Subject: Ten desktop printers for research stents

Hello,

We are a two-person start-up. University groups want to try their own polymer stents on the bench, and ordinary printers build a small tube out of short zigzags. We need a six-sided desktop polar filament printer, one that works in angle and radius. The first units must be with users this year, then about ten a year. Please keep parts and bought-in work near EUR 1,500 a unit, with no tooling to pay for. The prints are for research, not for implanting.

It should print stents 2 to 80 mm across and up to 100 mm long, in two materials without a change by hand, with struts 0.4 mm wide. A closed ring must be laid in one unbroken pass; a pause between passes is fine. Commanded steps should be 0.1 mm or finer in every direction. We need 90 degrees a second round the stent, 50 mm/s in and out, and 16.7 mm/s up and down. Allow 0.5 kg for the print.

Nozzles run at up to 230 °C and the print surface at 60 °C. Filament is 1.75 mm and comes from our own spool stands. Jobs arrive on an SD card. Power is 230 V through a standard IEC C13 lead, with at most 260 W for heaters, motors and fans together.

It stands on a lab bench at 15 to 30 °C, in a space 600 x 600 mm and 600 mm high, cables included. One person carries it, so please stay under 12 kg. Students stand all round it and want to see the print from every side. They will also lift it, so live mains parts must stay covered from below.

Users will repair it themselves with hex keys and parts they can order.

Regards

# The design

## What a 2 mm tube asks of a polar machine

- Both nozzles must reach the centre and a radius of 40 mm.
- One pass needs a full turn plus some overlap.
- A 0.1 mm step at radius 40 is 0.14 degrees.
- The lift carries the print, 0.5 kg, and a bed of about 0.9 kg (estimate): 1.4 x 9.81 = 14 N.
- Ten units a year and no tooling leave laser cutting, printing, a little milling and bought parts.

## Turn the head, keep the stent still

| Choice | Loses | Wins |
|---|---|---|
| What turns | Bed on a 60 mm bearing: 0.1 mm of play moves the top of a 100 mm stent by 0.17 mm. The heater's 10 A must also cross the turning joint | Head on a 315 mm ring: the same play moves a nozzle 72 mm below it by 0.02 mm |
| Two nozzles | Side by side, 25 mm apart: each is 12.5 mm off the radial line and cannot print below 25 mm across | One behind the other on the radial line |
| Feeds | On the slide: two add 0.37 kg to a carriage of about 0.3 kg | On the ring, with short tubes |
| Wires to the ring | Slip ring: 26 circuits round an opening 252 mm wide | A loom in a free arch, and unwinding between passes |
| Frame | 6 mm aluminium: about 7 kg of sheet | 6 mm acrylic: about 3 kg |

So a ring in the top plate turns (theta) and carries a radial slide (R). The bed only rises and falls (Z). The hexagon's corners take two lead screws and four guide rods, all at radius 180, so the bed hangs between its screws.

## A ring that runs in wheels

The guide ring is 6 mm aluminium, 314.6 mm across, with both edges chamfered at 45 degrees. Eight V wheels hold it. Two are fixed on the motor's side, where the belt pulls the ring against them. The other six slide in slots for preload. The ring's load of about 2.3 kg (estimate) is 3 N a wheel.

A 20-tooth pulley drives a closed 1,000 mm belt round 476 grooves, a ratio of 23.8. Two idlers on the belt's back raise the pulley's wrap to 127 degrees, seven teeth. A length of belt glued round the sprocket would leave a joint, and its pitch would open where the drive belt lies on it. I use one closed aluminium band with drilled grooves; 2.0 mm of metal remains under each.

The loom allows a little over a turn, but a rigid stop allows less than one. A lug on the ring therefore throws a small dog over by 24 degrees each way, against a block. The travel is 370 degrees, which leaves 10 for overlap.

## Radius: past the centre

Two 8 mm rods guide the carriage over 136 mm. The front nozzle runs from -68.5 to +67.5 mm and the rear one from -43.5 to +92.5. Both cover radius 0 to 67.5 on one side of the centre. The rods are free over 196 mm; 1.5 N at mid-span bends each by 0.006 mm.

The front hotend is clamped at a fixed height. The rear one floats 0.5 mm each way in its seat, is set down on the glass, and is then clamped. Both have 0.3 mm nozzles, for the 0.4 mm struts.

## Does each motor have enough?

| Axis | Needs | Has (half of holding) |
|---|---|---|
| Theta | 2.3 kg at radius 0.157 m, to 90 deg/s in 0.1 s: 0.9 N m | 0.26 x 23.8 / 2 = 3.1 N m |
| R | 0.3 kg at 1 m/s²: 0.3 N, plus friction | 0.336 N m / 6.37 mm / 2 = 26 N |
| Z | 14 N, plus friction | Two screws of lead 4 at 0.21 N m and about 52%: 340 / 2 = 170 N |
| Feed | Filament push, to be tested | 0.13 x 3 / 2 / 3.6 mm = 54 N |

Friction, the loom and the cable chain take their share of these margins, so speeds are to be tested. Both Z motors share one driver. All motors run open loop, and theta, R and Z each home on a switch.

## Pieces for ten machines a year

| Pieces | Material, process | What that asks of the shape |
|---|---|---|
| Floor, top, six panels, five clear panes | Acrylic, laser cut | Tabs and T-slots with M3 nuts; screw holes drilled and rod seats reamed in a jig |
| Guide ring, tooth strip | Aluminium 6061-T6, laser blank, milled | Ring's chamfers and dowel holes cut in one set-up |
| Corner brackets, feet, pod, wheel plates, caps | PLA, printed | Flat print faces, nut pockets |
| Sprocket segments, carriage blocks, bed arms and links, motor and extruder plates, mains covers | PETG, printed | Bored bearing seats, melted-in inserts |
| Bed springs | Spring steel, coiled | Closed ends |
| Control board | FR4, etched and placed | Plug-in drivers |

PETG goes where motors or heaters warm the piece. That includes the sprocket segments: the feed motors may reach about 60 °C and the R motor 50 (estimates), with 2.5 and 1 mm of air to the segments. PLA softens at about 60 °C, PETG at about 80, and the hood will add heat. The six joiners let into the segments are still PLA; two lie about 7 mm from the feed motors, clamped by the ring's screws, so the joiners must change to PETG too. Motors, extruders, hotends, rods, screws, bearings, belts, fans, display and supply are bought, so users can order them, all but the lead screws with their turned ends.

## Mains, heat and the loom

The 12 V, 30 A supply hangs under the floor behind the centre, and the board hangs in front. There is no bottom plate, so a guard covers the inlet's tabs and a cover shuts in the supply's terminals. A sheathed cable runs between them, held by a gland at each end.

The bed takes 120 W, the hotends 80, the drivers about 48, and the fans and display about 6: 254 W, before the few watts of the controller and of the supply's own fan.

The main loom, 12 mm thick, climbs the rear right corner and arches to a tie on the ring. The hotends' wires go on through a cable chain. The bed's cable hangs in a slack loop through the floor's opening.

## Closing it from the top

1. Hang the Z motors, rod cups, board and supply under the floor.
2. Join the bed carriage and set it down on the floor.
3. Add panels, brackets, feet and display; glue the panes' nuts inside the panels.
4. On the bench, close the four sprocket segments round the R unit, add the guide ring, and fit it all in the top plate.
5. Lower the top onto the panels' tabs. Pass rods and screws down through it, one by one, and cap them.
6. Add looms and tubes; level the bed to the front nozzle.
7. Screw the five panes on from outside.

For service, a guide rod comes out upward once its cap is off; at the rear right the same screws also hold the Z stop. The R unit comes out of the ring, rear end first, once its front mount, two rear holders, belt tensioner and cable chain are unscrewed, and its tubes and motor plug pulled. Four screws free a pane where a hand must reach in. The lead nuts and the bed cable's clip have hex-socket screws in trapped nuts, so a hex key alone frees them.

## Against the brief

| Target | Verdict |
|---|---|
| 2 to 80 mm across, 100 long | Met in reach: 135 mm across for both nozzles, 164 mm of lift |
| Two materials | Met: two feeds and two hotends. The idle nozzle stays at print height, so its ooze is to be tested |
| 0.4 mm struts | To be tested |
| Ring in one pass | Met: 370 degrees |
| Steps of 0.1 mm | Met as commanded: 0.053 mm round an 80 mm stent, 0.02 in height, 0.0125 in radius with 16 microsteps. Accuracy to be tested |
| 90 deg/s, 50 and 16.7 mm/s | To be tested |
| 0.5 kg print | Met in force: 14 N against 170, before friction. The bed's sag is to be tested |
| 230 °C, 60 °C, in a room at 15 to 30 °C | To be tested with panes and hood on and both feeds running, as the hood holds heat in |
| 1.75 mm filament, SD card, C13 lead | Met, save for the filament's way in through the hood |
| 230 V, 260 W | At the limit: 254 W, the controller and the supply's own fan; to be measured. If that passes 260, the controller must keep the heaters from all running full at once |
| 600 x 600 x 600 mm | Plan met: 506 x 474, which leaves 126 mm for the mains plug. Height about 490 before the hood, with the loom at mid-turn; to be tested at both ends |
| Under 12 kg | To be weighed; estimate 10.6 with the five panes, before door and hood |
| View from every side | Met: six openings, 219 high and 180 or 200 wide, five of them behind clear panes |
| Mains covered from below | Covered; to be tested with a test finger |
| Repair with hex keys | Partly met: 10 small screws, on the switches and bearing keepers, are cross-headed, and some nuts need a spanner. Hex-socket screws must replace the 10, but the switches' holes pass no M3, and an M3 insert would leave 0.4 mm of wall beside the bearings, so new seats have to be worked out; may a spanner go in the box? The guide ring, tooth strip, control board and the lead screws with their turned ends must come from us |
| Ten a year, no tooling | No moulds or dies; simple drilling and reaming jigs remain to be made |
| First units this year | Not shown: a schedule that takes in the parts still missing from the model has to be worked out |
| EUR 1,500 | Not costed: a priced parts list must be drawn up before release. Acrylic sheet, printed pieces, the loom instead of a slip ring, and stock drive parts serve it |

Weak spots I accept, save where something must change:

- A lost step goes unseen until the next homing.
- The nozzles' line may miss the theta axis by about 0.15 mm (estimate), which matters most on the smallest stents.
- Each full pass costs at least 4 s of unwinding if the next must run the same way.
- Draughts and fingers would get in at open windows, so 2 mm panes close five of them. The front window and the top are still open to both, which is a miss. A clear door must close the one, and a clear hood, vented against heat, the other. The door's hinge and catch and the hood's shape and vents have to be worked out; both must fit in the 1.4 kg and 110 mm of height still free.
- There is no emergency stop beyond the mains switch and a reset button, which is a miss too, and no brake on Z. A latching stop button in front, with switches on door and hood, must cut the 12 V to motors and heaters; the button's place and a relay for about 21 A have to be worked out. The bed can then sink with only its 14 N, so whether it keeps its height while it is levelled with the door open is to be tested. The nozzles stay hot for some minutes after that (to be timed), so a burn warning must be stuck on above the front window, and door and hood must carry one as well.
- Filament must follow the ring half a turn each way from the customer's stands, and its way in through the hood is still to be found.

The model that follows doesn't have the burn warning, the joiners in PETG, the door, the hood with the filament's way in, the stop button with its relay and switches, or hex-socket screws for the last 10 yet; all must be in it before release.

design.py (build123d, millimetres) builds the pieces and their assembly, and ends with product, the parts list, where each made piece names the folder of its shop programs. Its other words: bodies: what moves as one, the first standing still; joins: how the copies of a body hold; joints: a tree, each at 0 in the pose drawn; stops: copies that meet at the end of a range; loops: pins that close a linkage; couples: gears, screws, belts and cables; followers: pushed along until they touch; springs: their two ends; cables: drawn only; order: each copy with the way it comes from, and how far; show: about six seconds of the product at work; pushed: stays until it is moved on; yearly: how many are made in a year; spec: the ratings, loads, sizes and flows of such a product; drives: what moves each axis; tools: tool points with their payload. Part 1 of 4:

FILE: design.py
"""ARTHETA-0 prototype: a polar filament printer. A ring (theta) carries a radial slide (R) with two hotends over a rising bed (Z)."""
import math
from functools import cache

from build123d import *


# ---------------------------------------------------------------- fasteners
M3_HOLE, M4_HOLE, M5_HOLE = 3.4, 4.5, 5.5
NUTS = {3: (5.5, 2.4), 4: (7, 3.2), 5: (8, 4.7)}  # ISO 4032: across flats, height
LOCK_NUTS = {3: 4, 4: 5, 5: 6.2}  # ISO 10511: height
WASHERS = {2.5: (2.7, 6, 0.5), 4: (4.3, 9, 0.8), 5: (5.3, 10, 1)}  # ISO 7089: bore, outside, thickness
NUT_PLAY, SLIDE_PLAY = 0.3, 0.5
INSERT_D, INSERT_L = 4, 4  # M3 heat-set insert
CSK_D = 6.8  # ISO 10642 M3
LEAD_IN = 0.5
PIN_D, PIN_L, PIN_SLIP = 3, 6, 3.1  # ISO 2338 dowels: a push fit in the segments, a slip fit in what they locate
PIN_DRILL, PIN_DRILLED, PIN_REAMED, PIN_LEAD = 2.8, 3.8, 3.3, 0.3  # their blind holes: drill, depths, lead-in

# ---------------------------------------------------------------- frame
SHEET = 6
SHEET_PLAY = 0.4
TOP_R, TOP_Z, TOP_OPENING = 254, 347, 312
UNDER_TOP = TOP_Z - SHEET
OUTER = 214.5  # centre to the panels' outer faces
INNER, MIDDLE = OUTER - SHEET, OUTER - SHEET / 2
CORNER_R = OUTER / math.cos(math.radians(30))
PANEL_W = 240
FOOT_H, FOOT_END, FOOT_IN, FOOT_OUT, FOOT_SEAT = 8, 52, 14, 4.5, 3.5
FOOT_SCREWS = (74, 98)
FLOOR_Z, FLOOR_OPENING, FLOOR_FLAT = 75, 176, 72
UNDER_FLOOR = FLOOR_Z - SHEET
TAB_W, TAB_PITCH, TAB_LEAD = 12, 55, 0.8
TABS = [k * TAB_PITCH for k in range(-2, 3)]
EDGE_SCREWS = [(k + 0.5) * TAB_PITCH for k in range(-2, 2)]
SLOT_W, SLOT_L, SLOT_NUT, FOOT_SLOT_L, FOOT_NUT = 3.4, 12, 6, 9.5, 4.5  # T-slots: width, length, edge to nut
WINDOW_Z, WINDOW_R, WINDOW_FRONT, WINDOW_SIDE = (90, 309), 12, 200, 180
PANE_T, PANE_W, PANE_Z, PANE_NOTCH = 2, 206, (76, 324), (60, 9)  # the notch clears the theta stop's screws
PANE_HOLES = [(u, z) for u in (-90, 90) for z in (82.5, 316.5)]
VENTS, VENT_PITCH, VENT_W, VENT_L, VENT_Z = 17, 11, 4.5, 26, 40.5
BRACKET_Z, BRACKET_H, BRACKET_T, BRACKET_END = (156.5, 254), 40, 5, 104
BRACKET_U, BRACKET_PITCH, BRACKET_SINK = 112, 25, 2
LOOM_D, LOOM_R, LOOM_ANGLE, LOOM_HOLE, GROMMET_D, GROMMET_LIP = 12, 227, 60, 16, 20, 2  # the bare holes pass the motor plugs
LOOM_X, LOOM_CLIP_Y = 142, (-25, 60)  # its run under the floor
CLIP_W, CLIP_T, CLIP_SHUT, CLIP_LEG = 10, 1.2, 2.6, 8  # nylon P-clip, M4; leg: from the cable to the screw
FAN_VENTS, FAN_VENT_L, FAN_VENT_PITCH = (-40, 105), 50, 9  # over the supply's fan

# ---------------------------------------------------------------- display pod
POD_W, POD_H, POD_TOP, POD_KNEE, POD_TILT, POD_WALL, POD_LIP = 128, 66, 7.5, 13, 30, 3, 100
POD_OUT = POD_TOP + (POD_H - POD_KNEE) * math.tan(math.radians(POD_TILT))
POD_SCREWS = [(x, z) for x in (-59, 59) for z in (20, 50)]
POD_CABLE = (0, 30, 14)  # place and size of the hole in the front panel
DISPLAY_Z, DISPLAY_GAP, DISPLAY_HOLES, DISPLAY_BOARD = 40, 6, (100, 41), (108, 49)
SCREEN, SCREEN_X = (61, 43), -1
BUZZER, ENCODER, BUTTON = (44, 12), (43, -4), (39, -19)
POD_SLIT = (39.5, 10, 1.5)  # in its right side: height above the table, length, width
CARD_SOCKET, CARD_SLOT, CARD_SCOOP = (28, 28, 3), (25, 3.2), (7, 5, 5.5)  # SD card, 24 x 2.1, from the left; the scoop's radii and depth
PCB_T = 1.6

# ---------------------------------------------------------------- electrics
BOARD, BOARD_CORNER, BOARD_HOLES, BOARD_Y, STANDOFF = (110, 85), 3, (102, 77), -117.5, 10
TERMINAL_X, TERMINAL_Y, TERMINAL_PITCH = {"VIN": 38, "BED": 26, "HOT1": 14, "HOT2": 2}, 35.5, 5.08  # first pins of the board's connectors
MOTOR_SOCKET_X, SENSOR_SOCKET_X, SOCKET_Y = [-40 + 14.5 * k for k in range(6)], [-43.5 + 9 * k for k in range(5)], 37.5
FAN_SOCKETS, THETA_SOCKET, DISPLAY_SOCKET, SOCKET_PITCH = [(4, 1.5), (13.5, 1.5), (23.15, -6.3)], (-14.85, -6.3), (50.3, -27), 2.5
DRIVER, DRIVER_ROWS, DRIVER_LIFT, DRIVER_CHIP, DRIVER_SINK = (15.2, 20.3), 12.7, 11, (4.4, 9.7, 1), (9, 9, 12)  # 16-pin carriers on socket strips
DRIVER_X, DRIVER_Y = [19 * k for k in range(-2, 3)], -21.1
COOLER, COOLER_HOLES, COOLER_AT, COOLER_T, COOLER_PITCH = 40, 32, (68, -131, 44), 8, 44  # the drivers' fan and its bracket
SUPPLY, SUPPLY_HOLES, SUPPLY_Y, SUPPLY_Z = (215, 115, 50), (150, 50), 71.5, 16
SUPPLY_BASE, SUPPLY_APRON, SUPPLY_STRIP, SUPPLY_PITCH, SUPPLY_MOUTH = 2, 17, (15, 88, 24), 9.5, 16  # its terminal strip stands on an apron of the base
COVER_X, COVER_H, COVER_SCREW_Z, MAINS_WALL = 132, 36, 30.5, 2
FEEDER_D, FEEDER_X = 3.8, (119.5, 126)  # the 12 V leads, and where they leave the cover
GLAND_D, GLAND_FLATS, GLAND_H, GLAND_THREAD, GLAND_NUT, MAINS_D = 12, 15, 21, 7, (18, 5), 6  # M12 x 1.5 glands on a cable of 3 x 0.75 mm2
GLAND_IN = MAINS_WALL + GLAND_NUT[0] / 2 + 0.2  # so near the end wall that this holds the locknut
CRADLE_T, CRADLE_LEG, CRADLE_X = 4, 12, 98
CRADLE_Y = SUPPLY[1] / 2 + 5.5
INLET_Z, INLET_CUT, INLET_PITCH, INLET_T, GUARD_DEPTH = 39, (27.5, 47.5), 40, 3, 50  # IEC 60320 C14 with switch and fuse
SWITCH_PITCH, SWITCH_T, SWITCH_REACH, SWITCH_PILOT = 9.5, 6.4, 8.7, 1.7  # reach: holes to what has pressed the lever home
LEVER_PIVOT = (-8.6, 7.6, SWITCH_T / 2)

# ---------------------------------------------------------------- motors, belts
NEMA, NEMA_HOLES, NEMA_PILOT, SHAFT_L, SHAFT_FLAT = 42.3, 31, 22, 24, 20  # NEMA 17
MOTOR_L, SHORT_MOTOR_L, FEED_MOTOR_L = 40, 34, 23
PITCH, BELT_W, BELT_BACK, BELT_LAND, BELT_TOOTH = 2, 6, 0.38, 0.25, 0.7  # GT2
PULLEY_TEETH, SPROCKET_TEETH, PULLEY_MID = 20, 476, 11.5
PULLEY_R, SPROCKET_R = (n * PITCH / (2 * math.pi) for n in (PULLEY_TEETH, SPROCKET_TEETH))  # pitch radii, to the belt's cords
GROOVE_D, GROOVE_DEPTH = 1.3, 0.8  # the sprocket's grooves for GT2, drilled
TIP_R = SPROCKET_R - BELT_LAND - 0.01
GROOVE_CIRCLE = TIP_R - GROOVE_DEPTH + GROOVE_D / 2
TRACK_R, STRIP_STEP, GLUE_GAP = 148.4, 1.6, 0.1  # the tooth strip's seat on the segments

# ---------------------------------------------------------------- theta
RING_R, RING_IN, RING_FLAT, RING_T, RING_Z, RING_CHAMFER = 157.3, 132, 126, 6, 353, 2.5
RING_TOP = RING_Z + RING_T
RING_SCREW_R, RING_PAIR = 140, 3.1
RING_ANGLES = [a + s * RING_PAIR for a in range(0, 360, 60) for s in (-1, 1)]
WHEEL_R, WHEEL_D, WHEEL_T = 167.3, 24.4, 10.2
WHEEL_ANGLES = [22.5 + 45 * k for k in range(8)]
FIXED_WHEELS = WHEEL_ANGLES[1:3]
WHEEL_Z = RING_Z + RING_T / 2 - WHEEL_T / 2
SLIDER_T, SLIDER_ROWS, SLIDER_PITCH, SLIDER_EDGE, SLIDER_TRAVEL = 3, (164, 174), 30, 4.3, 2
WALL_Z, WALL_IN, WALL_OUT = 327, 134, 147
FLANGE_R, TRACK_Z, RETAINER_T = 154.5, (329.4, 336.6), 3
JOINER_W, JOINER_Z, RING_NUT_Z = 30, 342, 335
SEGMENT_GAP, PIN_FROM_JOINT = 0.1, 13  # degrees
RING_PINS = [joint + s * PIN_FROM_JOINT for joint in (60, 120, 240, 300) for s in (-1, 1)]
THETA_BELT_Z, THETA_MOTOR_Y = 333, 188
MOUNT_T, MOUNT_W, MOUNT_SCREW, MOUNT_TRAVEL = 4, 84, (34, 181), 4
PINCH, PINCH_D, PINCH_L, SPACER = (25.7, 163), 10, 9, 3  # idlers on the belt's back
BEAM_X, BEAM_W, BEAM_TOP, RIB_W, RIB_OFFSET = 73, 7.5, 342, 9, 28.5
MOTOR_AIR, R_MOTOR_AIR = 2.5, 1  # between the ring's motors and the segments; in front of the R motor
HOOK_Y, HOOK_W, HOOK_H, HOOK_T, HOOK_GAP, HOOK_MOUTH = (-75, -25, 25, 75), 6, 11, 2, 3.4, 2.6  # for the leads, on the beams' inner faces
THETA_END = 185  # each way; a lug on the sprocket throws a dog over against a block, so that the travel is more than a turn
LUG_R, LUG_T, LUG_SPAN, LUG_SCREWS, LUG_FIN = 156, 3.5, 34, (257, 283), 8
DOG_Y, DOG_Z, DOG_L, DOG_R, DOG_HUB, DOG_T, DOG_PIVOT = 200, 317, 49, 3, 10, 5.7, (4, 6)  # pivot: the shoulder of its screw
DOG_SHELF, DOG_BLOCK, DOG_BLOCK_AT, DOG_SWITCH_AT, DOG_SCREW = (56, 44.5, 8), (8, 6, 5), 35, 20, (18, 320)

# ---------------------------------------------------------------- extruders
FEED_AT, FEED_PLATE_T, FEED_SCREW_X = (102.5, -16.5), 3, 11.5
FEED_Z = BEAM_TOP + FEED_PLATE_T
FEED_W, FEED_H, LID_T, LID_SINK = 44, 16, 4, 1.5
GEAR_MODULE, GEAR_TEETH, PINION_TEETH = 0.5, 66, 22
HOB = (-NEMA_HOLES / 2, -NEMA_HOLES / 2)
FILAMENT_X, FILAMENT_Z, FITTING_FLATS, FITTING_L = -11, 11, 9, 15.5
LID_NOTCHES, LID_NOTCH, IDLER_SCREW_Y = (-7, 0, 7), (3.5, 4), -6

# ---------------------------------------------------------------- R
ROD_D, ROD_SEAT, BUSH_D, BUSH_L = 8, 8.1, 15, 24
BUSH_TIGHT, BUSH_FREE, BUSH_DEPTH = BUSH_D - 0.05, BUSH_D + 0.05, 15.4  # bored seats
BUSH_APART = 8  # between the two on an R rod
R_ROD_X, R_ROD_Z, R_ROD_L, SOCKET_R = 28, 342, 250, 7.5
FRONT_STOP, REAR_STOP = -86, 110
SHELF_Z, REAR_SHELF_Z, R_MOUNT_T = 335, 333, 4
R_MOTOR_Y, IDLER_Y, R_BELT_Z = -120, 116, 351
R_MOUNT_SCREWS = [(x, y) for x in (-41, 41) for y in (-98, -116)]
R_MOUNT_PINS, ROD_HOLDER_PIN, PIN_BOSS = [(-41, -107), (41, -107)], (4, 1.5), (6, 6)
MOUNT_NUT, HOLDER_NUT = 5, 3  # depths of the nuts' pockets
ROD_HOLDER_L, ROD_HOLDER_SCREWS = 14, [(-11, 1.5), (11, 1.5)]
ROD_LOCK_Y, ROD_LOCK_H, ROD_LOCK_L = (-98, REAR_STOP + ROD_HOLDER_L / 2), 9, 6  # set screws on the rods' ends
IDLER_T, FORK_W, FORK_Z, FORK_ARM, FORK_TAIL, FORK_POCKET, TENSION_Z = 8.5, 18, 342.5, 4, 138, 141.5, 349.8
CARRIAGE_Y, CARRIAGE_L, NOZZLE_PITCH, CLAMP_GAP = 65, 60, 25, 0.3
LOBE_R, VALLEY_Z, VALLEY_X, BELLY_Z, EAR_Z = 14, 346, 12, 330.5, 359
CARRIAGE_SCREWS = [(s * x, z) for s in (-1, 1) for x, z in ((20, 353.5), (17.5, 333.5))]
R_RANGE = [FRONT_STOP - (CARRIAGE_Y - CARRIAGE_L / 2), REAR_STOP - (CARRIAGE_Y + CARRIAGE_L / 2)]
HOTEND_L, COLLAR_D, NECK_D, NECK_Z = 62.3, 16, 12, (-3.7, -9.7)  # V6 groove mount
NECK_PLAY, NECK_FLOAT = 0.05, 0.5  # up and down: the front hotend is the datum, the rear one is set down on the glass and then clamped
FAN, FAN_T, FAN_HOLES, FAN_Z, SKIRT_T, SKIRT_AIR = 30, 10, 24, 316, 5.5, 26
DUCT_X, DUCT_Z = (12.3, 14.5), 307  # cheeks that lead the fan's air through both heat sinks and end 6 above the heater blocks
BLOWER_TILT, BLOWER_T, BLOWER_AT, BLOWER_EAR, HOLDER_T, HOLDER_PITCH = 30, 15, (-3, -8.5), (21.5, 19), 4, 12
BELT_CLAMP_Y, BELT_CLAMP_H, BELT_CLAMP_LIP = -24.5, 10, 4
LINK_PITCH, LINK_W, LINK_H, LINK_T, LINK_PIN, LINK_SWING = 14, 12, 20, 1.5, 4, 60
CHAIN_X, CHAIN_Y, CHAIN_RUN, CHAIN_BEND, ANCHOR_T, CHAIN_TAIL = -56, -104, 14, 45, 4, 10
CHAIN_Z = RING_TOP + ANCHOR_T
CHAIN_TURNS = [0] * CHAIN_RUN + [CHAIN_BEND * k for k in range(1, 5)]
LOOM_EYE, TIE_POST, TIE_Z, TIE_W, TIE_T = (-41, -118), 3.5, 3.5, 3.6, 1.2  # the loom is tied to a post beside its eye

# ---------------------------------------------------------------- Z
POST_R, ROD_ANGLES, SCREW_ANGLES = 180, (60, 120, 240, 300), (0, 180)
Z_ROD_L, LEAD, COUPLER_Z, COUPLER_D, COUPLER_L = 300, 4, 83, 19, 25
CUP_PITCH, CUP_FLOOR = 17, 3
ROD_CAP_T, ROD_CAP_HOLES, ROD_CAP_TURN = 5, [(9, -8.4), (9, 8.4)], 15
SCREW_CAP_T, SCREW_CAP_D, SCREW_CAP_PITCH = 7.5, 40, 37
END_BEARING, END_SEAT = (5, 16, 5), 15.96  # 625
LEAD_Z = COUPLER_Z + COUPLER_L / 2
LEAD_L, LEAD_TURNS, LEAD_ROOT = TOP_Z + END_BEARING[2] - LEAD_Z, 62, 5.8
ARM_Z, ARM_T, BOSS_D, BOSS_H = 146, 12, 26, 50
ARM_TOP, BOSS_TOP = ARM_Z + ARM_T, ARM_Z + BOSS_H
LAP_START, LAP_SCREWS = 35, [(41, 127), (46, 116), (43, 84)]  # across, and out from the centre
NUT_FLANGE, NUT_FLANGE_T, NUT_BARREL, NUT_L, NUT_CIRCLE = 22, 3.5, 10.2, 15, 16  # Tr8 flanged nut
TRAP_Z, TRAP_H = 12, 2.8  # slots for its screws' M3 nuts: depth below the boss's top, past the barrel, and height
LEVEL_R, SPRING_D, SPRING_WIRE, SPRING_L, SPRING_FREE, LEVEL_NUT = 106, 8, 1, 25, 31, 7.6
HEATER_D, GLASS_D, GLASS_T, FIRST_LAYER = 220, 200, 3.175, 0.1
HEATER_Z = ARM_TOP + SPRING_L
NOZZLE_Z = VALLEY_Z - HOTEND_L
Z_RANGE = [FLOOR_Z + 3 - ARM_Z, NOZZLE_Z - FIRST_LAYER - (HEATER_Z + PCB_T + GLASS_T)]
BED_CABLE, FLOOR_CLIP, LINK_CLIP, LINK_NUT = 6, (100, -22), (0, 109), 4  # the last is the depth of the clip nut's pocket
KEEPER_R = 9.9  # rod to the screw whose washer keeps the bearings in their boss
STOP_COLUMN, STOP_FLANGE, STOP_SWITCH = (7, 22), 10, -17.2
STOP_H = UNDER_TOP - BOSS_TOP - Z_RANGE[1]

UP = (Align.CENTER, Align.CENTER, Align.MIN)
DOWN = (Align.CENTER, Align.CENTER, Align.MAX)
CUT = Mode.SUBTRACT
FLIP = Rot(180, 0, 0)


# ================================================================ geometry helpers
def polar(r, angle):
    return r * math.cos(math.radians(angle)), r * math.sin(math.radians(angle))


def turned(point, angle):
    c, s = polar(1, angle)
    return point[0] * c - point[1] * s, point[0] * s + point[1] * c


def grid(w, h):
    return [(x, y) for x in (-w / 2, w / 2) for y in (-h / 2, h / 2)]


def outline(points, radius=0):
    """A polygon that faces +z, with rounded corners."""
    area = sum(a[0] * b[1] - b[0] * a[1] for a, b in zip(points, [*points[1:], points[0]]))
    with BuildSketch() as shape:
        Polygon(*(points if area > 0 else points[::-1]), align=None)
        if radius:
            fillet(shape.vertices(), radius)
    return shape.sketch


def hull(circles):
    """The outline round circles (x, y, r), listed anticlockwise."""
    runs = []
    for (x0, y0, r0), (x1, y1, r1) in zip(circles, [*circles[1:], circles[0]]):
        a = math.atan2(y1 - y0, x1 - x0) - math.acos((r0 - r1) / math.hypot(x1 - x0, y1 - y0))
        runs.append(((x0 + r0 * math.cos(a), y0 + r0 * math.sin(a)), (x1 + r1 * math.cos(a), y1 + r1 * math.sin(a)), (-math.sin(a), math.cos(a))))
    with BuildSketch() as shape:
        with BuildLine():
            for (start, end, way), following in zip(runs, [*runs[1:], runs[0]]):
                Line(start, end)
                TangentArc(end, following[0], tangent=way)
        make_face()
    return shape.sketch


def lathe(profile, angle=360):
    """A body of revolution about z from (r, z) points."""
    with BuildPart() as body:
        revolve(Plane.XZ * outline(profile), Axis.Z, angle)
    return body.part


def bore(d, depth):
    """A hole from z = 0 down, with its lead-in."""
    return lathe([(0, 0), (d / 2 + LEAD_IN, 0), (d / 2, -LEAD_IN), (d / 2, -depth), (0, -depth)])


def hole_roof(d, depth):
    """45 degree flanks toward +y, from z = 0 down, so that a lying hole prints without support."""
    x, y = polar(d / 2, 45)
    flat = d / 2 * math.tan(math.radians(22.5))
    with BuildPart() as roof:
        extrude(outline([(0, 0), (x, y), (flat, d / 2 + 0.05), (-flat, d / 2 + 0.05), (-x, y)]), amount=-depth)
    return roof.part


def insert_hole(depth=7):
    """Seat of an M3 heat-set insert from z = 0 down, with room for the screw's tip."""
    return lathe([(0, 0), (INSERT_D / 2, 0), (INSERT_D / 2, -INSERT_L), (M3_HOLE / 2, -INSERT_L), (M3_HOLE / 2, -depth), (0, -depth)])


def pin_hole(d):
    """A dowel's blind hole from z = 0 down, drilled and reamed."""
    return lathe([(0, 0), (d / 2 + PIN_LEAD, 0), (d / 2, -PIN_LEAD), (d / 2, -PIN_REAMED), (PIN_DRILL / 2, -PIN_REAMED), (PIN_DRILL / 2, -PIN_DRILLED), (0, -PIN_DRILLED)])


def gland_hole():
    """A lying hole for an M12 gland, from z = 0 down; +y is up on the printer."""
    with BuildPart() as hole:
        Cylinder(GLAND_D / 2 + 0.1, MAINS_WALL, align=DOWN)
        add(hole_roof(GLAND_D + 0.2, MAINS_WALL))
    return hole.part


def rod_seat(length):
    """A lying bore for an R rod, from z = 0 down; it is reamed through."""
    return bore(ROD_SEAT, length) + Pos(0, 0, -2 * LEAD_IN) * hole_roof(ROD_SEAT + 0.1, length)


def nut_pocket(d, depth):
    """Hexagonal pocket for an ISO 4032 or ISO 10511 nut, from z = 0 up."""
    with BuildPart() as pocket:
        with BuildSketch():
            RegularPolygon((NUTS[d][0] + NUT_PLAY) / 2, 6, major_radius=False)
        extrude(amount=depth)
    return pocket.part


def t_slot(length, nut):
    """T-slot for an M3 screw and nut, from an edge on y = 0 toward -y."""
    with BuildSketch() as slot:
        Rectangle(SLOT_W, length, align=(Align.CENTER, Align.MAX))
        with Locations((0, -nut)):
            Rectangle(NUTS[3][0] + NUT_PLAY, NUTS[3][1] + NUT_PLAY, align=(Align.CENTER, Align.MAX))
    return slot.sketch


def tab():
    """A tab with its lead-in, from an edge on y = 0 toward +y."""
    with BuildSketch() as shape:
        Rectangle(TAB_W, SHEET, align=(Align.CENTER, Align.MIN))
        chamfer(shape.vertices().group_by(Axis.Y)[-1], TAB_LEAD)
    return shape.sketch


def side_face(side):
    """A panel's outer face seen from the corner on the +x axis: x along it, y up, z outward."""
    return Pos(-CORNER_R, 0, 0) * Rot(0, 0, 90 + side * 30) * Pos(0, -OUTER, 0) * Rot(90, 0, 0)


def corner_strip(near, far, end):
    """The plan of a 120 degree strip between two distances from the centre, about the frame's outer corner."""
    def point(side, a, u):
        x, y = turned((a, -side * u), side * 30)
        return x - CORNER_R, y
    apex = [(a / math.cos(math.radians(30)) - CORNER_R, 0) for a in (near, far)]
    return outline([apex[0], point(-1, near, end), point(-1, far, end), apex[1], point(1, far, end), point(1, near, end)])


def involute(teeth, turn):
    """Spur teeth of 20 degrees with backlash; one tooth points along turn."""
    r = GEAR_MODULE * teeth / 2
    base, root, tip = r * math.cos(math.radians(20)), r - 1.25 * GEAR_MODULE, r + 0.9 * GEAR_MODULE
    roll = lambda q: math.sqrt(max(q / base, 1) ** 2 - 1) - math.acos(min(base / q, 1))
    half = lambda q: math.degrees((math.pi * GEAR_MODULE / 2 - 0.1) / (2 * r) + roll(r) - roll(q))
    flank = [(q, half(q)) for q in (root, r - 0.3 * GEAR_MODULE, r + 0.3 * GEAR_MODULE, tip)]
    tooth = [(q, -a) for q, a in flank] + flank[::-1]
    return outline([polar(q, turn + a + 360 * k / teeth) for k in range(teeth) for q, a in tooth])


class BeltPath:
    """The pitch line anticlockwise round wheels (x, y, r); a negative r bears on the belt's back."""

    def __init__(self, wheels):
        self.wheels, runs = wheels, []
        for (x0, y0, r0), (x1, y1, r1) in zip(wheels, [*wheels[1:], wheels[0]]):
            d = math.hypot(x1 - x0, y1 - y0)
            runs.append((math.atan2(y1 - y0, x1 - x0) + math.asin((r0 - r1) / d), math.sqrt(d * d - (r0 - r1) ** 2)))
        self.legs, self.length = [], 0
        for k, (x, y, r) in enumerate(wheels):
            arc = abs(r) * ((runs[k][0] - runs[k - 1][0]) * math.copysign(1, r) % (2 * math.pi))
            self.legs.append((self.length, arc, runs[k - 1][0]))
            self.length += arc + runs[k][1]
        self.teeth = round(self.length / PITCH)
        self.pitch = self.length / self.teeth

    def point(self, s, out):
        s %= self.length
        (start, arc, heading), (x, y, r) = [pair for pair in zip(self.legs, self.wheels) if pair[0][0] <= s][-1]
        a, run = heading + min(s - start, arc) / r, max(s - start - arc, 0)
        return x + (r + out) * math.sin(a) + run * math.cos(a), y - (r + out) * math.cos(a) + run * math.sin(a)

    def tooth_angle(self, k):
        """Where a tooth lies on wheel k, in degrees."""
        start, arc, _ = self.legs[k]
        x, y = self.point(round((start + arc / 2) / self.pitch) * self.pitch, 0)
        return math.degrees(math.atan2(y - self.wheels[k][1], x - self.wheels[k][0]))


TOOTH = [(-0.58, 0), (-0.3, BELT_TOOTH), (0.3, BELT_TOOTH), (0.58, 0)]
PINCH_R = PINCH_D / 2 + BELT_BACK
THETA_PATH = BeltPath([(0, 0, SPROCKET_R), (PINCH[0], PINCH[1], -PINCH_R), (0, THETA_MOTOR_Y, PULLEY_R), (-PINCH[0], PINCH[1], -PINCH_R)])
R_PATH = BeltPath([(0, R_MOTOR_Y, PULLEY_R), (0, IDLER_Y, PULLEY_R)])

# ================================================================ places that several pieces share
SIDES = [Rot(0, 0, 60 * k) for k in range(6)]  # the first is the front
PANELS = [side * Pos(0, -INNER, 0) * Rot(90, 0, 0) for side in SIDES]  # x along, y up, z outward
CORNERS = [Rot(0, 0, 60 * k) * Pos(CORNER_R, 0, 0) for k in range(6)]
BRACKET_HOLES = [side_face(s) * Pos(-s * BRACKET_U, z, 0) for s in (-1, 1) for z in (-BRACKET_PITCH / 2, BRACKET_PITCH / 2)]
FOOT_HOLES = [side_face(s) * Pos(-s * u, 0, -SHEET / 2) * Rot(90, 0, 0) for s in (-1, 1) for u in FOOT_SCREWS]
SLIDER_HOLES = [(r - WHEEL_R, y) for r in SLIDER_ROWS for y in (-SLIDER_PITCH / 2, SLIDER_PITCH / 2)]
SLIDERS = [Rot(0, 0, a) * Pos(WHEEL_R, 0, 0) for a in WHEEL_ANGLES]
RODS = [Rot(0, 0, a) * Pos(POST_R, 0, 0) for a in ROD_ANGLES]
SCREWS = [Rot(0, 0, a) * Pos(POST_R, 0, 0) for a in SCREW_ANGLES]
ROD_CAPS = [Pos(*polar(POST_R, a)) * Rot(0, 0, t) for a, t in zip(ROD_ANGLES, (ROD_CAP_TURN, 180 - ROD_CAP_TURN, 180 + ROD_CAP_TURN, -ROD_CAP_TURN))]
CRADLES = [Pos(0, SUPPLY_Y, 0) * Rot(0, 0, a) for a in (0, 180)]
NEMA_GRID = grid(NEMA_HOLES, NEMA_HOLES)
DISPLAY = Pos(0, -POD_TOP - (POD_H - DISPLAY_Z) * math.tan(math.radians(POD_TILT)), DISPLAY_Z) * Rot(90 - POD_TILT, 0, 0)  # on the pod's face
ACROSS = Rot(90, 0, 0)  # x across the rods, y up, z toward the front
FACETS = [Rot(0, 0, a) * Pos(R_ROD_X, 0, 0) * Rot(0, 90 + BLOWER_TILT, 0) * Rot(0, 0, 90) * Pos(0, 0, LOBE_R) for a in (0, 180)]
BLOWER_HOLES = [(BLOWER_AT[0] + s * BLOWER_EAR[0], BLOWER_AT[1] + s * BLOWER_EAR[1]) for s in (-1, 1)]
CHAIN_PINS = [(CHAIN_X, CHAIN_Y)]
for turn in CHAIN_TURNS:
    CHAIN_PINS.append(tuple(p + q for p, q in zip(CHAIN_PINS[-1], polar(LINK_PITCH, 90 - turn))))
CHAIN_HEAD = CHAIN_PINS[-1][1] - CARRIAGE_Y  # last pin to the screw on the carriage
ANCHOR_ANGLES = RING_ANGLES[8:10]
LAP_HOLES = [(s * u, v) for s in (-1, 1) for u, v in LAP_SCREWS]
ARM_HOLES = [turned((s * u, v), 180 + s * 60) for s in (-1, 1) for u, v in LAP_SCREWS]
NUT_HOLES = [polar(NUT_CIRCLE / 2, 45 + 90 * k) for k in range(4)]
LOOM_CLIPS = [(LOOM_X - LOOM_D / 2 - CLIP_LEG, y) for y in LOOM_CLIP_Y]
ROD_HOLDERS = [Pos(x, ROD_LOCK_Y[1]) for x in (-R_ROD_X, R_ROD_X)]
ROD_HOLDER_PINS = [(x + ROD_HOLDER_PIN[0], ROD_LOCK_Y[1] + ROD_HOLDER_PIN[1]) for x in (-R_ROD_X, R_ROD_X)]
SIDE_PINS, REAR_PINS, FRONT_PINS = ([(*polar(RING_SCREW_R, RING_PINS[k]), RING_Z - WALL_Z) for k in two] for two in ((0, 7), (1, 2), (5, 6)))  # on the segments
FRONT_PINS += [(*p, SHELF_Z - WALL_Z) for p in R_MOUNT_PINS]
REAR_PINS += [(*p, REAR_SHELF_Z - WALL_Z) for p in ROD_HOLDER_PINS]
LUG_HOLES = [polar(RING_SCREW_R, a) for a in LUG_SCREWS]
LUG_END = Vector(*polar(LUG_R, 270 - THETA_END)) - Vector(0, DOG_Y)  # from the dog's pivot to the lug's tip, at home
DOG_SWING = math.degrees(math.atan2(LUG_END.X, -LUG_END.Y) + math.asin(2 * DOG_R / LUG_END.length))
HOME_SWITCH = Rot(0, 0, DOG_SWING) * Location(Plane((DOG_R + SWITCH_REACH, -DOG_SWITCH_AT, SWITCH_T), (0, -1, 0), (0, 0, -1)))  # about the dog's pivot
STOP_HOLES = [turned(p, ROD_CAP_TURN - ROD_ANGLES[0]) for p in ROD_CAP_HOLES]
GUARD_GLAND = Pos(-INLET_CUT[0] / 2 - 3, SUPPLY_Z + SUPPLY_MOUTH - INLET_Z, GLAND_IN - GUARD_DEPTH) * Rot(0, 0, -90) * Rot(90, 0, 0)
COVER_GLAND = Pos(COVER_X - GLAND_IN, SUPPLY[1] / 2 - 0.2, SUPPLY_MOUTH) * Rot(-90, 0, 0) * Rot(0, 0, 90)
COVER_HOLES = [Pos(CRADLE_X + CRADLE_LEG / 2, s * CRADLE_Y, COVER_SCREW_Z) * Rot(0, 90, 0) for s in (-1, 1)]  # on a cradle's legs
COOLER_HANGERS = [(COOLER_AT[0] - COOLER_T / 2, COOLER_AT[1] + s * COOLER_PITCH / 2) for s in (-1, 1)]


# ================================================================ frame
@cache
def make_top_plate():
    with BuildPart() as plate:
        with BuildSketch() as plan:
            RegularPolygon(TOP_R, 6)
            fillet(plan.vertices(), 8)
            Circle(TOP_OPENING / 2, mode=CUT)
            with Locations(*[side * Pos(u, -MIDDLE) for side in SIDES for u in TABS]):
                Rectangle(TAB_W + SHEET_PLAY, SHEET + SHEET_PLAY, mode=CUT)
            with Locations(*[side * Pos(u, -MIDDLE) for side in SIDES for u in EDGE_SCREWS], *[cap * Pos(*p) for cap in ROD_CAPS for p in ROD_CAP_HOLES], PINCH, (-PINCH[0], PINCH[1])):
                Circle(M3_HOLE / 2, mode=CUT)
            with Locations(*[slider * Pos(*p) for slider in SLIDERS for p in SLIDER_HOLES]):
                Circle(M3_HOLE / 2, mode=CUT)
            for angle, slider in zip(WHEEL_ANGLES, SLIDERS):
                with Locations(slider):
                    if angle in FIXED_WHEELS:
                        Circle(M5_HOLE / 2, mode=CUT)
                    else:
                        SlotCenterToCenter(SLIDER_TRAVEL, M5_HOLE, mode=CUT)
            with Locations(*RODS):
                Circle(ROD_SEAT / 2, mode=CUT)
            with Locations(*SCREWS):
                Circle(6, mode=CUT)  # clears the bearing's inner ring
            with Locations(*[post * Pos(0, s * SCREW_CAP_PITCH / 2) for post in SCREWS for s in (-1, 1)], MOUNT_SCREW, (-MOUNT_SCREW[0], MOUNT_SCREW[1])):
                Circle(M4_HOLE / 2, mode=CUT)
            with Locations((0, THETA_MOTOR_Y)):
                SlotCenterToCenter(MOUNT_TRAVEL, 19, rotation=90, mode=CUT)  # the pulley passes
            with Locations(polar(LOOM_R, LOOM_ANGLE)):
                Circle(LOOM_HOLE / 2, mode=CUT)
        extrude(amount=SHEET)
    return plate.part


@cache
def make_floor():
    with BuildSketch() as opening:
        Circle(FLOOR_OPENING / 2)
        with Locations((0, -FLOOR_FLAT)):
            Rectangle(FLOOR_OPENING, FLOOR_OPENING, align=(Align.CENTER, Align.MIN), mode=Mode.INTERSECT)
        fillet(opening.vertices().group_by(Axis.Y)[0], 15)
    with BuildPart() as floor:
        with BuildSketch():
            RegularPolygon(INNER, 6, major_radius=False)
            with Locations(*[side * Pos(u, INNER) for side in SIDES for u in TABS]):
                add(tab())
            with Locations(*[side * Pos(u, INNER) for side in SIDES for u in EDGE_SCREWS]):
                add(t_slot(SLOT_L, SLOT_NUT), mode=CUT)
            add(opening.sketch, mode=CUT)
            with Locations(*RODS):
                Circle(ROD_SEAT / 2, mode=CUT)
            with Locations(*SCREWS):
                Circle(NEMA_PILOT / 2 + 0.15, mode=CUT)
            with Locations(polar(LOOM_R, LOOM_ANGLE)):
                Circle(LOOM_HOLE / 2, mode=CUT)
            with Locations(*[post * Pos(*p) for post in SCREWS for p in NEMA_GRID], *[rod * Pos(0, s * CUP_PITCH / 2) for rod in RODS for s in (-1, 1)],
                           *[(x, BOARD_Y + y) for x, y in grid(*BOARD_HOLES)], *[(x, SUPPLY_Y + y) for x, y in grid(2 * CRADLE_X, 2 * CRADLE_Y)], *COOLER_HANGERS):
                Circle(M3_HOLE / 2, mode=CUT)
            with Locations(FLOOR_CLIP, *LOOM_CLIPS):
                Circle(M4_HOLE / 2, mode=CUT)
            with Locations(FAN_VENTS), GridLocations(0, FAN_VENT_PITCH, 1, 3):
                SlotOverall(FAN_VENT_L, VENT_W, mode=CUT)
        extrude(amount=SHEET)
    return floor.part


def panel_blank(window):
    """What all six panels share; y is the height above the table."""
    with BuildSketch() as blank:
        with Locations((0, FOOT_H)):
            Rectangle(PANEL_W, UNDER_TOP - FOOT_H, align=(Align.CENTER, Align.MIN))
        with Locations(*[(u, UNDER_TOP) for u in TABS]):
            add(tab())
        with Locations((0, sum(WINDOW_Z) / 2)):
            RectangleRounded(window, WINDOW_Z[1] - WINDOW_Z[0], WINDOW_R, mode=CUT)
        with Locations(*[(u, UNDER_TOP) for u in EDGE_SCREWS]):
            add(t_slot(SLOT_L, SLOT_NUT), mode=CUT)
        with Locations(*[Pos(s * u, FOOT_H) * Rot(0, 0, 180) for s in (-1, 1) for u in FOOT_SCREWS]):
            add(t_slot(FOOT_SLOT_L, FOOT_NUT), mode=CUT)
        with Locations(*[(u, FLOOR_Z - SHEET / 2 + SHEET_PLAY / 2) for u in TABS]):
            Rectangle(TAB_W + SHEET_PLAY, SHEET + SHEET_PLAY, mode=CUT)
        with Locations(*[(u, FLOOR_Z - SHEET / 2) for u in EDGE_SCREWS], *[(u, z + v) for z in BRACKET_Z for u, v in grid(2 * BRACKET_U, BRACKET_PITCH)]):
            Circle(M3_HOLE / 2, mode=CUT)
    return blank.sketch


@cache
def make_side_panel():
    with BuildPart() as panel:
        with BuildSketch():
            add(panel_blank(WINDOW_SIDE))
            with Locations((0, VENT_Z)), GridLocations(VENT_PITCH, 0, VENTS, 1):
                SlotOverall(VENT_L, VENT_W, rotation=90, mode=CUT)
            with Locations(*PANE_HOLES):
                Circle(M3_HOLE / 2, mode=CUT)
        extrude(amount=SHEET)
    return panel.part


@cache
def make_front_panel():
    with BuildPart() as panel:
        with BuildSketch():
            add(panel_blank(WINDOW_FRONT))
            with Locations(*POD_SCREWS):
                Circle(M3_HOLE / 2, mode=CUT)
            with Locations(POD_CABLE[:2]):
                SlotOverall(2 * POD_CABLE[2], POD_CABLE[2], mode=CUT)
        extrude(amount=SHEET)
    return panel.part


@cache
def make_rear_panel():
    with BuildPart() as panel:
        with BuildSketch():
            add(panel_blank(WINDOW_FRONT))
            with Locations((0, INLET_Z)):
                RectangleRounded(*INLET_CUT, 2, mode=CUT)
                with GridLocations(INLET_PITCH, 0, 2, 1):
                    Circle(M3_HOLE / 2, mode=CUT)
            with Locations(DOG_SCREW, (-DOG_SCREW[0], DOG_SCREW[1]), *PANE_HOLES):
                Circle(M3_HOLE / 2, mode=CUT)
        extrude(amount=SHEET)
    return panel.part


@cache
def make_pane():
    """Closes a window from outside; y is the height above the table."""
    low, high = PANE_Z
    with BuildPart() as pane:
        with BuildSketch():
            with Locations((0, (low + high) / 2)):
                RectangleRounded(PANE_W, high - low, 3)
            with Locations((0, high)):
                Rectangle(*PANE_NOTCH, align=(Align.CENTER, Align.MAX), mode=CUT)
            with Locations(*PANE_HOLES):
                Circle(M3_HOLE / 2, mode=CUT)
        extrude(amount=PANE_T)
    return pane.part


@cache
def make_outer_bracket():
    with BuildPart() as bracket:
        extrude(corner_strip(OUTER, OUTER + BRACKET_T, BRACKET_END), amount=BRACKET_H / 2, both=True)
        fillet(bracket.edges().filter_by(Axis.Z).sort_by(Axis.X)[-1], 10)
        fillet(bracket.edges().filter_by(lambda e: abs(e.length - BRACKET_T) < 0.01), 3)
        with Locations(*[hole * Pos(0, 0, BRACKET_T) for hole in BRACKET_HOLES]):
            CounterBoreHole(M3_HOLE / 2, 3.1, BRACKET_SINK, BRACKET_T)
    return bracket.part


@cache
def make_inner_bracket():
    with BuildPart() as bracket:
        extrude(corner_strip(INNER - BRACKET_T, INNER, BRACKET_END), amount=BRACKET_H / 2, both=True)
        fillet(bracket.edges().filter_by(Axis.Z).sort_by(Axis.X)[-1], 3)
        fillet(bracket.edges().filter_by(lambda e: abs(e.length - BRACKET_T) < 0.01), 3)
        with Locations(*[hole * Pos(0, 0, -SHEET - BRACKET_T) * Rot(0, 0, 30) for hole in BRACKET_HOLES]):
            Cylinder(M3_HOLE / 2, BRACKET_T, align=UP, mode=CUT)
            add(nut_pocket(3, NUTS[3][1]), mode=CUT)
    return bracket.part


@cache
def make_foot():
    with BuildPart() as foot:
        extrude(corner_strip(OUTER - FOOT_IN, OUTER + FOOT_OUT, FOOT_END), amount=FOOT_H)
        fillet(foot.edges().filter_by(Axis.Z), 5)
        chamfer(foot.edges().group_by(Axis.Z)[-1], 2)
        with Locations(*FOOT_HOLES):
            CounterBoreHole(M3_HOLE / 2, 3.1, FOOT_SEAT, FOOT_H)
    return foot.part


@cache
def make_pod():
    """Open at the back and below; its back lies on y = 0."""
    slope, normal = math.tan(math.radians(POD_TILT)), math.cos(math.radians(POD_TILT))
    roof = POD_TOP + POD_WALL * slope - POD_WALL / normal
    knee = POD_H - POD_WALL - (POD_OUT - POD_WALL - roof) / slope
    with BuildPart() as pod:
        extrude(Plane.YZ * outline([(0, 0), (0, POD_H), (-POD_TOP, POD_H), (-POD_OUT, POD_KNEE), (-POD_OUT, 0)]), amount=POD_W / 2, both=True)
        fillet(pod.edges().filter_by(Axis.X).filter_by(lambda e: e.center().Y < -1 and e.center().Z > 1), 4)
        with BuildSketch(Plane.XZ) as front:
            with Locations((0, FOOT_H + 0.2)):
                Rectangle(POD_W, POD_H, align=(Align.CENTER, Align.MIN))
            Rectangle(POD_LIP, POD_H, align=(Align.CENTER, Align.MIN))
            fillet(front.vertices().group_by(Axis.Y)[1], 4)
        extrude(amount=POD_OUT, mode=Mode.INTERSECT)
        extrude(Plane.YZ * outline([(0, 0), (0, POD_H - POD_WALL), (-roof, POD_H - POD_WALL), (POD_WALL - POD_OUT, knee), (POD_WALL - POD_OUT, 0)]), amount=POD_W / 2 - POD_WALL, both=True, mode=CUT)
        for x, low, high in ((*POD_SCREWS[0], POD_SCREWS[1][1]), *[(x, z, z) for x, z in POD_SCREWS[2:]]):  # bosses; the left two are one, as the card's throat
            side = [(0, low - 4), (0, high + 4), *[(1.5 - POD_TOP - (POD_H - z) * slope, z) for z in (high + 4, low - 4)]]
            extrude(Plane.YZ.offset(x) * outline(side), amount=4, both=True)
        with Locations(*[Pos(x, 0, z) * Rot(-90, 0, 0) for x, z in POD_SCREWS]):
            add(insert_hole(), mode=CUT)
        with Locations(*[DISPLAY * Pos(*p) for p in grid(*DISPLAY_HOLES)]):
            Cylinder(3.5, DISPLAY_GAP, align=DOWN)
            Hole(M3_HOLE / 2, DISPLAY_GAP)
        with BuildSketch(Plane(DISPLAY)):
            with Locations((SCREEN_X, 0)):
                Rectangle(SCREEN[0] + 0.6, SCREEN[1] + 0.6)
            with Locations(BUZZER):
                Circle(4.8)
            with Locations(ENCODER):
                Rectangle(12.6, 12.6)
            with Locations(BUTTON):
                Rectangle(6.6, 6.6)
        extrude(amount=-DISPLAY_GAP, mode=CUT)
        with Locations((POD_W / 2, 0, POD_SLIT[0])):
            Box(POD_WALL, *POD_SLIT[1:], align=(Align.MAX, Align.MAX, Align.CENTER), mode=CUT)
        with Locations(DISPLAY * Pos(-POD_W / 2, 0, -DISPLAY_GAP - PCB_T - CARD_SOCKET[2] / 2)):
            Box((POD_W - DISPLAY_BOARD[0]) / 2, *CARD_SLOT, align=(Align.MIN, Align.CENTER, Align.CENTER), mode=CUT)
            Cone(*CARD_SCOOP, align=UP, rotation=(0, 90, 0), mode=CUT)
    return pod.part


@cache
def make_supply_cradle():
    rise = UNDER_FLOOR - SUPPLY_Z
    with BuildPart() as cradle:
        with BuildSketch():
            with Locations((CRADLE_X, 0)):
                Rectangle(CRADLE_LEG, 2 * CRADLE_Y + 10)
            with Locations(((SUPPLY_HOLES[0] / 2 + CRADLE_X) / 2 - 4, 0)):
                RectangleRounded(CRADLE_X - SUPPLY_HOLES[0] / 2 + 8, SUPPLY_HOLES[1] + 16, 4)
        extrude(amount=-CRADLE_T)
        with Locations((CRADLE_X, -CRADLE_Y), (CRADLE_X, CRADLE_Y)):
            Box(CRADLE_LEG, 10, rise, align=UP)
            with Locations((0, 0, rise)):
                add(insert_hole(), mode=CUT)
        with Locations(*grid(*SUPPLY_HOLES)[2:]):
            Hole(M4_HOLE / 2)
        with Locations(*COVER_HOLES):
            add(insert_hole(9), mode=CUT)
    return cradle.part


@cache
def make_inlet_guard():  # covers the mains tabs
    side, ear = INLET_CUT[0] / 2 + 3, INLET_PITCH / 2 + 4.5
    half = [(ear, 0), (ear, -11), (side, -21), (side, -GUARD_DEPTH)]
    with BuildPart() as guard:
        with BuildSketch():
            SlotCenterToCenter(INLET_PITCH, 9)
        extrude(amount=-GUARD_DEPTH)
        extrude(Plane.XZ * outline(half + [(-x, z) for x, z in half[::-1]]), amount=ear, both=True, mode=Mode.INTERSECT)
        with BuildSketch():
            RectangleRounded(2 * side, INLET_CUT[1] + 6, 4)
        extrude(amount=-GUARD_DEPTH)
        with BuildSketch():
            RectangleRounded(2 * (side - MAINS_WALL), INLET_CUT[1] + 6 - 2 * MAINS_WALL, 2)
        extrude(amount=MAINS_WALL - GUARD_DEPTH, mode=CUT)
        with GridLocations(INLET_PITCH, 0, 2, 1):
            add(insert_hole(9), mode=CUT)
        with Locations(GUARD_GLAND):
            add(gland_hole(), mode=CUT)
    return guard.part


@cache
def make_terminal_cover():
    """About the supply. It slides over the terminal strip and shuts it in, with a wall between mains and 12 V."""
    face, half, parting = SUPPLY[0] / 2 - SUPPLY_APRON + 0.1, SUPPLY[1] / 2 - 0.2, 1.5 * SUPPLY_PITCH
    with BuildPart() as cover:
        with BuildSketch(Plane.YZ.offset(face)):
            Rectangle(2 * half, COVER_H, align=(Align.CENTER, Align.MIN))
        extrude(amount=COVER_X - face)
        with BuildSketch(Plane.YZ.offset(CRADLE_X + CRADLE_LEG / 2)), Locations((0, COVER_SCREW_Z)):
            SlotCenterToCenter(2 * CRADLE_Y, 10)
            with GridLocations(2 * CRADLE_Y, 0, 2, 1):
                Circle(M3_HOLE / 2, mode=CUT)
        extrude(amount=COVER_X - CRADLE_X - CRADLE_LEG / 2)
        with BuildSketch(Plane.YZ.offset(face)):
            with Locations((0, COVER_H / 2)):
                Rectangle(2 * (half - MAINS_WALL), COVER_H - 2 * MAINS_WALL)
            with Locations((parting, COVER_H / 2)):
                Rectangle(MAINS_WALL, COVER_H, mode=CUT)
        extrude(amount=COVER_X - MAINS_WALL - face, mode=CUT)
        with Locations((face, 0, 0)):  # room for the apron and the strip
            Box(SUPPLY_APRON + 0.1, SUPPLY[1], SUPPLY_BASE + 0.1, align=(Align.MIN, Align.CENTER, Align.MIN), mode=CUT)
            Box(SUPPLY_STRIP[0] + 0.3, SUPPLY_STRIP[1], SUPPLY_STRIP[2] + 0.3, align=(Align.MIN, Align.CENTER, Align.MIN), mode=CUT)
        with Locations(COVER_GLAND):
            add(gland_hole(), mode=CUT)
        with Locations(*[Pos(x, -half, SUPPLY_MOUTH) * ACROSS for x in FEEDER_X]):
            Hole(FEEDER_D / 2 + 0.4, MAINS_WALL)
    return cover.part


@cache
def make_cooler_bracket():
    """About the fan's axis, on the face that carries it; y is up."""
    top, half = UNDER_FLOOR - COOLER_AT[2], COOLER / 2 + 2
    with BuildPart() as bracket:
        with BuildSketch() as plan:
            Rectangle(2 * half, 2 * half)
            with Locations((0, top)):
                Rectangle(COOLER_PITCH + 10, 9, align=(Align.CENTER, Align.MAX))
            fillet(plan.vertices(), 2)
            Circle(COOLER / 2 - 1.3, mode=CUT)
        extrude(amount=-COOLER_T)
        with Locations(*grid(COOLER_HOLES, COOLER_HOLES), *[Pos(s * COOLER_PITCH / 2, top, -COOLER_T / 2) * Rot(-90, 0, 0) for s in (-1, 1)]):
            add(insert_hole(), mode=CUT)
    return bracket.part


@cache
def make_dog_bracket():
    """About the dog's pivot; a shelf on the rear panel, with a block at each end of the dog's swing."""
    back, rise = INNER - DOG_Y, DOG_SCREW[1] - DOG_Z
    with BuildPart() as bracket:
        with BuildSketch(), Locations((0, back)):
            RectangleRounded(*DOG_SHELF[:2], 3, align=(Align.CENTER, Align.MAX))
        extrude(amount=-DOG_SHELF[2])
        with Locations(*[Rot(0, 0, s * DOG_SWING) * Pos(s * (DOG_R + DOG_BLOCK[0] / 2), -DOG_BLOCK_AT) for s in (-1, 1)]):
            Box(*DOG_BLOCK, align=UP)
        with Locations((-DOG_SCREW[0], back), (DOG_SCREW[0], back)):
            Box(10, 7, rise + 5, align=(Align.CENTER, Align.MAX, Align.MIN))
            with Locations(Pos(0, 0, rise) * Rot(-90, 0, 0)):
                add(insert_hole(), mode=CUT)
        add(insert_hole(DOG_SHELF[2]), mode=CUT)
        with Locations(HOME_SWITCH), GridLocations(SWITCH_PITCH, 0, 2, 1):
            Hole(SWITCH_PILOT / 2)
    return bracket.part


@cache
def make_theta_dog():
    with BuildPart() as dog:
        with BuildSketch():
            Circle(DOG_HUB / 2)
            with Locations((0, -DOG_L / 2)):
                SlotCenterToCenter(DOG_L, 2 * DOG_R, rotation=90)
            Circle(DOG_PIVOT[0] / 2 + 0.15, mode=CUT)
        extrude(amount=DOG_T)
    return dog.part


# ================================================================ fittings on the top plate
@cache
def make_wheel_plate():
    with BuildPart() as plate:
        extrude(hull([(*SLIDER_HOLES[k], SLIDER_EDGE) for k in (0, 2, 3, 1)]), amount=SLIDER_T)
        chamfer(plate.edges().group_by(Axis.Z)[-1], 0.6)
        Cylinder(4.2, WHEEL_Z - TOP_Z, align=UP)  # bears on the wheel's inner ring
        Hole(M5_HOLE / 2 - 0.15)
        with BuildSketch(), Locations(*SLIDER_HOLES):
            SlotCenterToCenter(SLIDER_TRAVEL, M3_HOLE)  # the plate slides inward to preload the wheel
        extrude(amount=SLIDER_T, mode=CUT)
    return plate.part


@cache
def make_rod_cap():
    with BuildPart() as cap:
        extrude(hull([(0.5, 0, 4.5), *[(*p, 4.5) for p in ROD_CAP_HOLES]]), amount=ROD_CAP_T)
        chamfer(cap.edges().group_by(Axis.Z)[-1], 1.2)
        with Locations(*ROD_CAP_HOLES):
            Hole(M3_HOLE / 2)
    return cap.part


@cache
def make_screw_cap():
    r, y = SCREW_CAP_D / 2, SCREW_CAP_PITCH / 2
    with BuildPart() as cap:
        extrude(hull([(0, -y + 2, 10), (3, 0, r - 3), (0, y - 2, 10), (-3, 0, r - 3)]), amount=SCREW_CAP_T)
        chamfer(cap.edges().group_by(Axis.Z)[-1], 2)
        add(FLIP * bore(END_SEAT, END_BEARING[2]), mode=CUT)  # seat of a 625 bearing
        Cylinder(6, END_BEARING[2] + 0.8, align=UP, mode=CUT)
        with Locations((0, -y), (0, y)):
            Hole(M4_HOLE / 2)
    return cap.part


@cache
def make_motor_plate():
    half, ear = NEMA / 2, MOUNT_SCREW[1] - THETA_MOTOR_Y
    with BuildPart() as plate:
        with BuildSketch() as plan:
            Rectangle(NEMA, NEMA)
            with Locations((0, -half)):
                Rectangle(MOUNT_W, 2 * (half + ear) - 3, align=(Align.CENTER, Align.MIN))
            fillet(plan.vertices(), 3)
            Circle(NEMA_PILOT / 2 + 0.15, mode=CUT)
            with Locations((-MOUNT_SCREW[0], ear), (MOUNT_SCREW[0], ear)):
                SlotCenterToCenter(MOUNT_TRAVEL, M4_HOLE, rotation=90, mode=CUT)
        extrude(amount=MOUNT_T)
        with Locations(*[Pos(*p) * FLIP for p in NEMA_GRID]):
            CounterSinkHole(M3_HOLE / 2, CSK_D / 2, MOUNT_T, 90)
    return plate.part

# ================================================================ theta carriage
@cache
def make_guide_ring():
    edge, c = RING_R, RING_CHAMFER
    with BuildPart() as ring:
        add(lathe([(0, 0), (edge - c, 0), (edge, c), (edge, RING_T - c), (edge - c, RING_T), (0, RING_T)]))
        with BuildSketch():
            Circle(RING_IN)
            Rectangle(2 * RING_FLAT, 2 * RING_R, mode=Mode.INTERSECT)
        extrude(amount=RING_T, mode=CUT)
        with Locations(*[polar(RING_SCREW_R, a) for a in RING_ANGLES]):
            Hole(M4_HOLE / 2)
        with Locations(*[Pos(*polar(RING_SCREW_R, a)) * FLIP for a in RING_PINS]):
            add(pin_hole(PIN_SLIP), mode=CUT)
    return ring.part


def sprocket_wall(middle, span):
    """An arc of the sprocket, on z = 0: flange, seat of the tooth strip, ledge, notches for the joiners, and the ring's screws."""
    low, seat, high, top = (z - WALL_Z for z in (TRACK_Z[0], THETA_BELT_Z - BELT_W / 2, TRACK_Z[1], RING_Z))
    track = [(FLANGE_R, low), (TRACK_R + STRIP_STEP, low), (TRACK_R + STRIP_STEP, seat), (TRACK_R, seat), (TRACK_R, high)]
    span -= SEGMENT_GAP
    with BuildPart() as wall:
        add(Rot(0, 0, middle - span / 2) * lathe([(WALL_IN, 0), (FLANGE_R, 0), *track, (WALL_OUT, high), (WALL_OUT, top), (WALL_IN, top)], span))
        with Locations((0, 0, JOINER_Z - WALL_Z)), PolarLocations(RING_SCREW_R, 6):
            Box(30, JOINER_W + SLIDE_PLAY, top, align=UP, mode=CUT)
        with Locations(*[Rot(0, 0, a) * Pos(RING_SCREW_R, 0) for a in RING_ANGLES]):
            Cylinder(M4_HOLE / 2, top, align=UP, mode=CUT)
            add(nut_pocket(4, RING_NUT_Z - WALL_Z), mode=CUT)
    return wall.part


def within_wall(x0, x1, y0, y1):
    """A rectangle, trimmed just inside the sprocket's wall."""
    with BuildSketch() as plan:
        add(outline([(x0, y0), (x1, y0), (x1, y1), (x0, y1)]))
        Circle(WALL_IN + 0.6, mode=Mode.INTERSECT)
    return plan.sketch


def r_motor_room():
    """Open toward the ring's centre."""
    with BuildPart() as room:
        with Locations((0, R_MOTOR_Y - NEMA / 2 - R_MOTOR_AIR)):
            Box(NEMA + 2 * MOTOR_AIR, 2 * NEMA, 4 * NEMA, align=(Align.CENTER, Align.MIN, Align.CENTER))
    return room.part


@cache
def make_side_segment():
    ribs = [FEED_AT[1] + s * RIB_OFFSET for s in (-1, 1)]
    arm = BEAM_X - HOOK_GAP
    hook = outline([(BEAM_X, 0), (BEAM_X, HOOK_T), (arm, HOOK_T), (arm, HOOK_H - 2.4), (BEAM_X - HOOK_MOUTH, HOOK_H - 1.2), (arm, HOOK_H), (arm - HOOK_T, HOOK_H), (arm - HOOK_T, 0)])
    with BuildPart() as segment:
        add(sprocket_wall(0, 120))
        extrude(within_wall(BEAM_X, BEAM_X + BEAM_W, -WALL_OUT, WALL_OUT), amount=BEAM_TOP - WALL_Z)
        for y in ribs:
            extrude(within_wall(BEAM_X, WALL_OUT, y - RIB_W / 2, y + RIB_W / 2), amount=BEAM_TOP - WALL_Z)
        with Locations(*[(FEED_AT[0] + FEED_SCREW_X, y, BEAM_TOP - WALL_Z) for y in ribs]):
            add(insert_hole(), mode=CUT)
        with Locations(FEED_AT):
            Box(NEMA + 2 * MOTOR_AIR, NEMA + 2 * MOTOR_AIR, BEAM_TOP - WALL_Z, align=UP, mode=CUT)
        for y in HOOK_Y:
            extrude(Plane.XZ.offset(y) * hook, amount=HOOK_W / 2, both=True)
        with Locations(*SIDE_PINS):
            add(pin_hole(PIN_D), mode=CUT)
    return segment.part


@cache
def make_front_segment():
    with BuildPart() as segment:
        add(sprocket_wall(270, 60))
        extrude(within_wall(-48, 48, -WALL_OUT, FRONT_STOP - 6), amount=SHELF_Z - WALL_Z)
        add(r_motor_room(), mode=CUT)
        with Locations(*R_MOUNT_SCREWS):
            Cylinder(M3_HOLE / 2, SHELF_Z - WALL_Z, align=UP, mode=CUT)
            add(nut_pocket(3, MOUNT_NUT), mode=CUT)
        with Locations(*FRONT_PINS):
            add(pin_hole(PIN_D), mode=CUT)
        with Locations(*[Pos(*p) * FLIP for p in LUG_HOLES]):
            add(insert_hole(), mode=CUT)
    return segment.part


@cache
def make_rear_segment():
    with BuildPart() as segment:
        add(sprocket_wall(90, 60))
        extrude(within_wall(-48, 48, REAR_STOP + 3.5, WALL_OUT), amount=REAR_SHELF_Z - WALL_Z)
        with Locations(*ROD_HOLDERS), Locations(*ROD_HOLDER_SCREWS):
            Cylinder(M3_HOLE / 2, REAR_SHELF_Z - WALL_Z, align=UP, mode=CUT)
            add(nut_pocket(3, HOLDER_NUT), mode=CUT)
        with Locations((0, FORK_POCKET, FORK_Z - 0.1 - WALL_Z)):
            Box(FORK_W + SLIDE_PLAY, 15, 20, align=(Align.CENTER, Align.MAX, Align.MIN), mode=CUT)  # guides the idler fork
        with Locations(Pos(0, WALL_OUT, TENSION_Z - WALL_Z) * Rot(-90, 0, 0)):
            Hole(M3_HOLE / 2, 10)
        with Locations((0, REAR_STOP + SWITCH_REACH, REAR_SHELF_Z - WALL_Z)), GridLocations(SWITCH_PITCH, 0, 2, 1):
            Hole(SWITCH_PILOT / 2, REAR_SHELF_Z - WALL_Z)
        with Locations(*REAR_PINS):
            add(pin_hole(PIN_D), mode=CUT)
    return segment.part
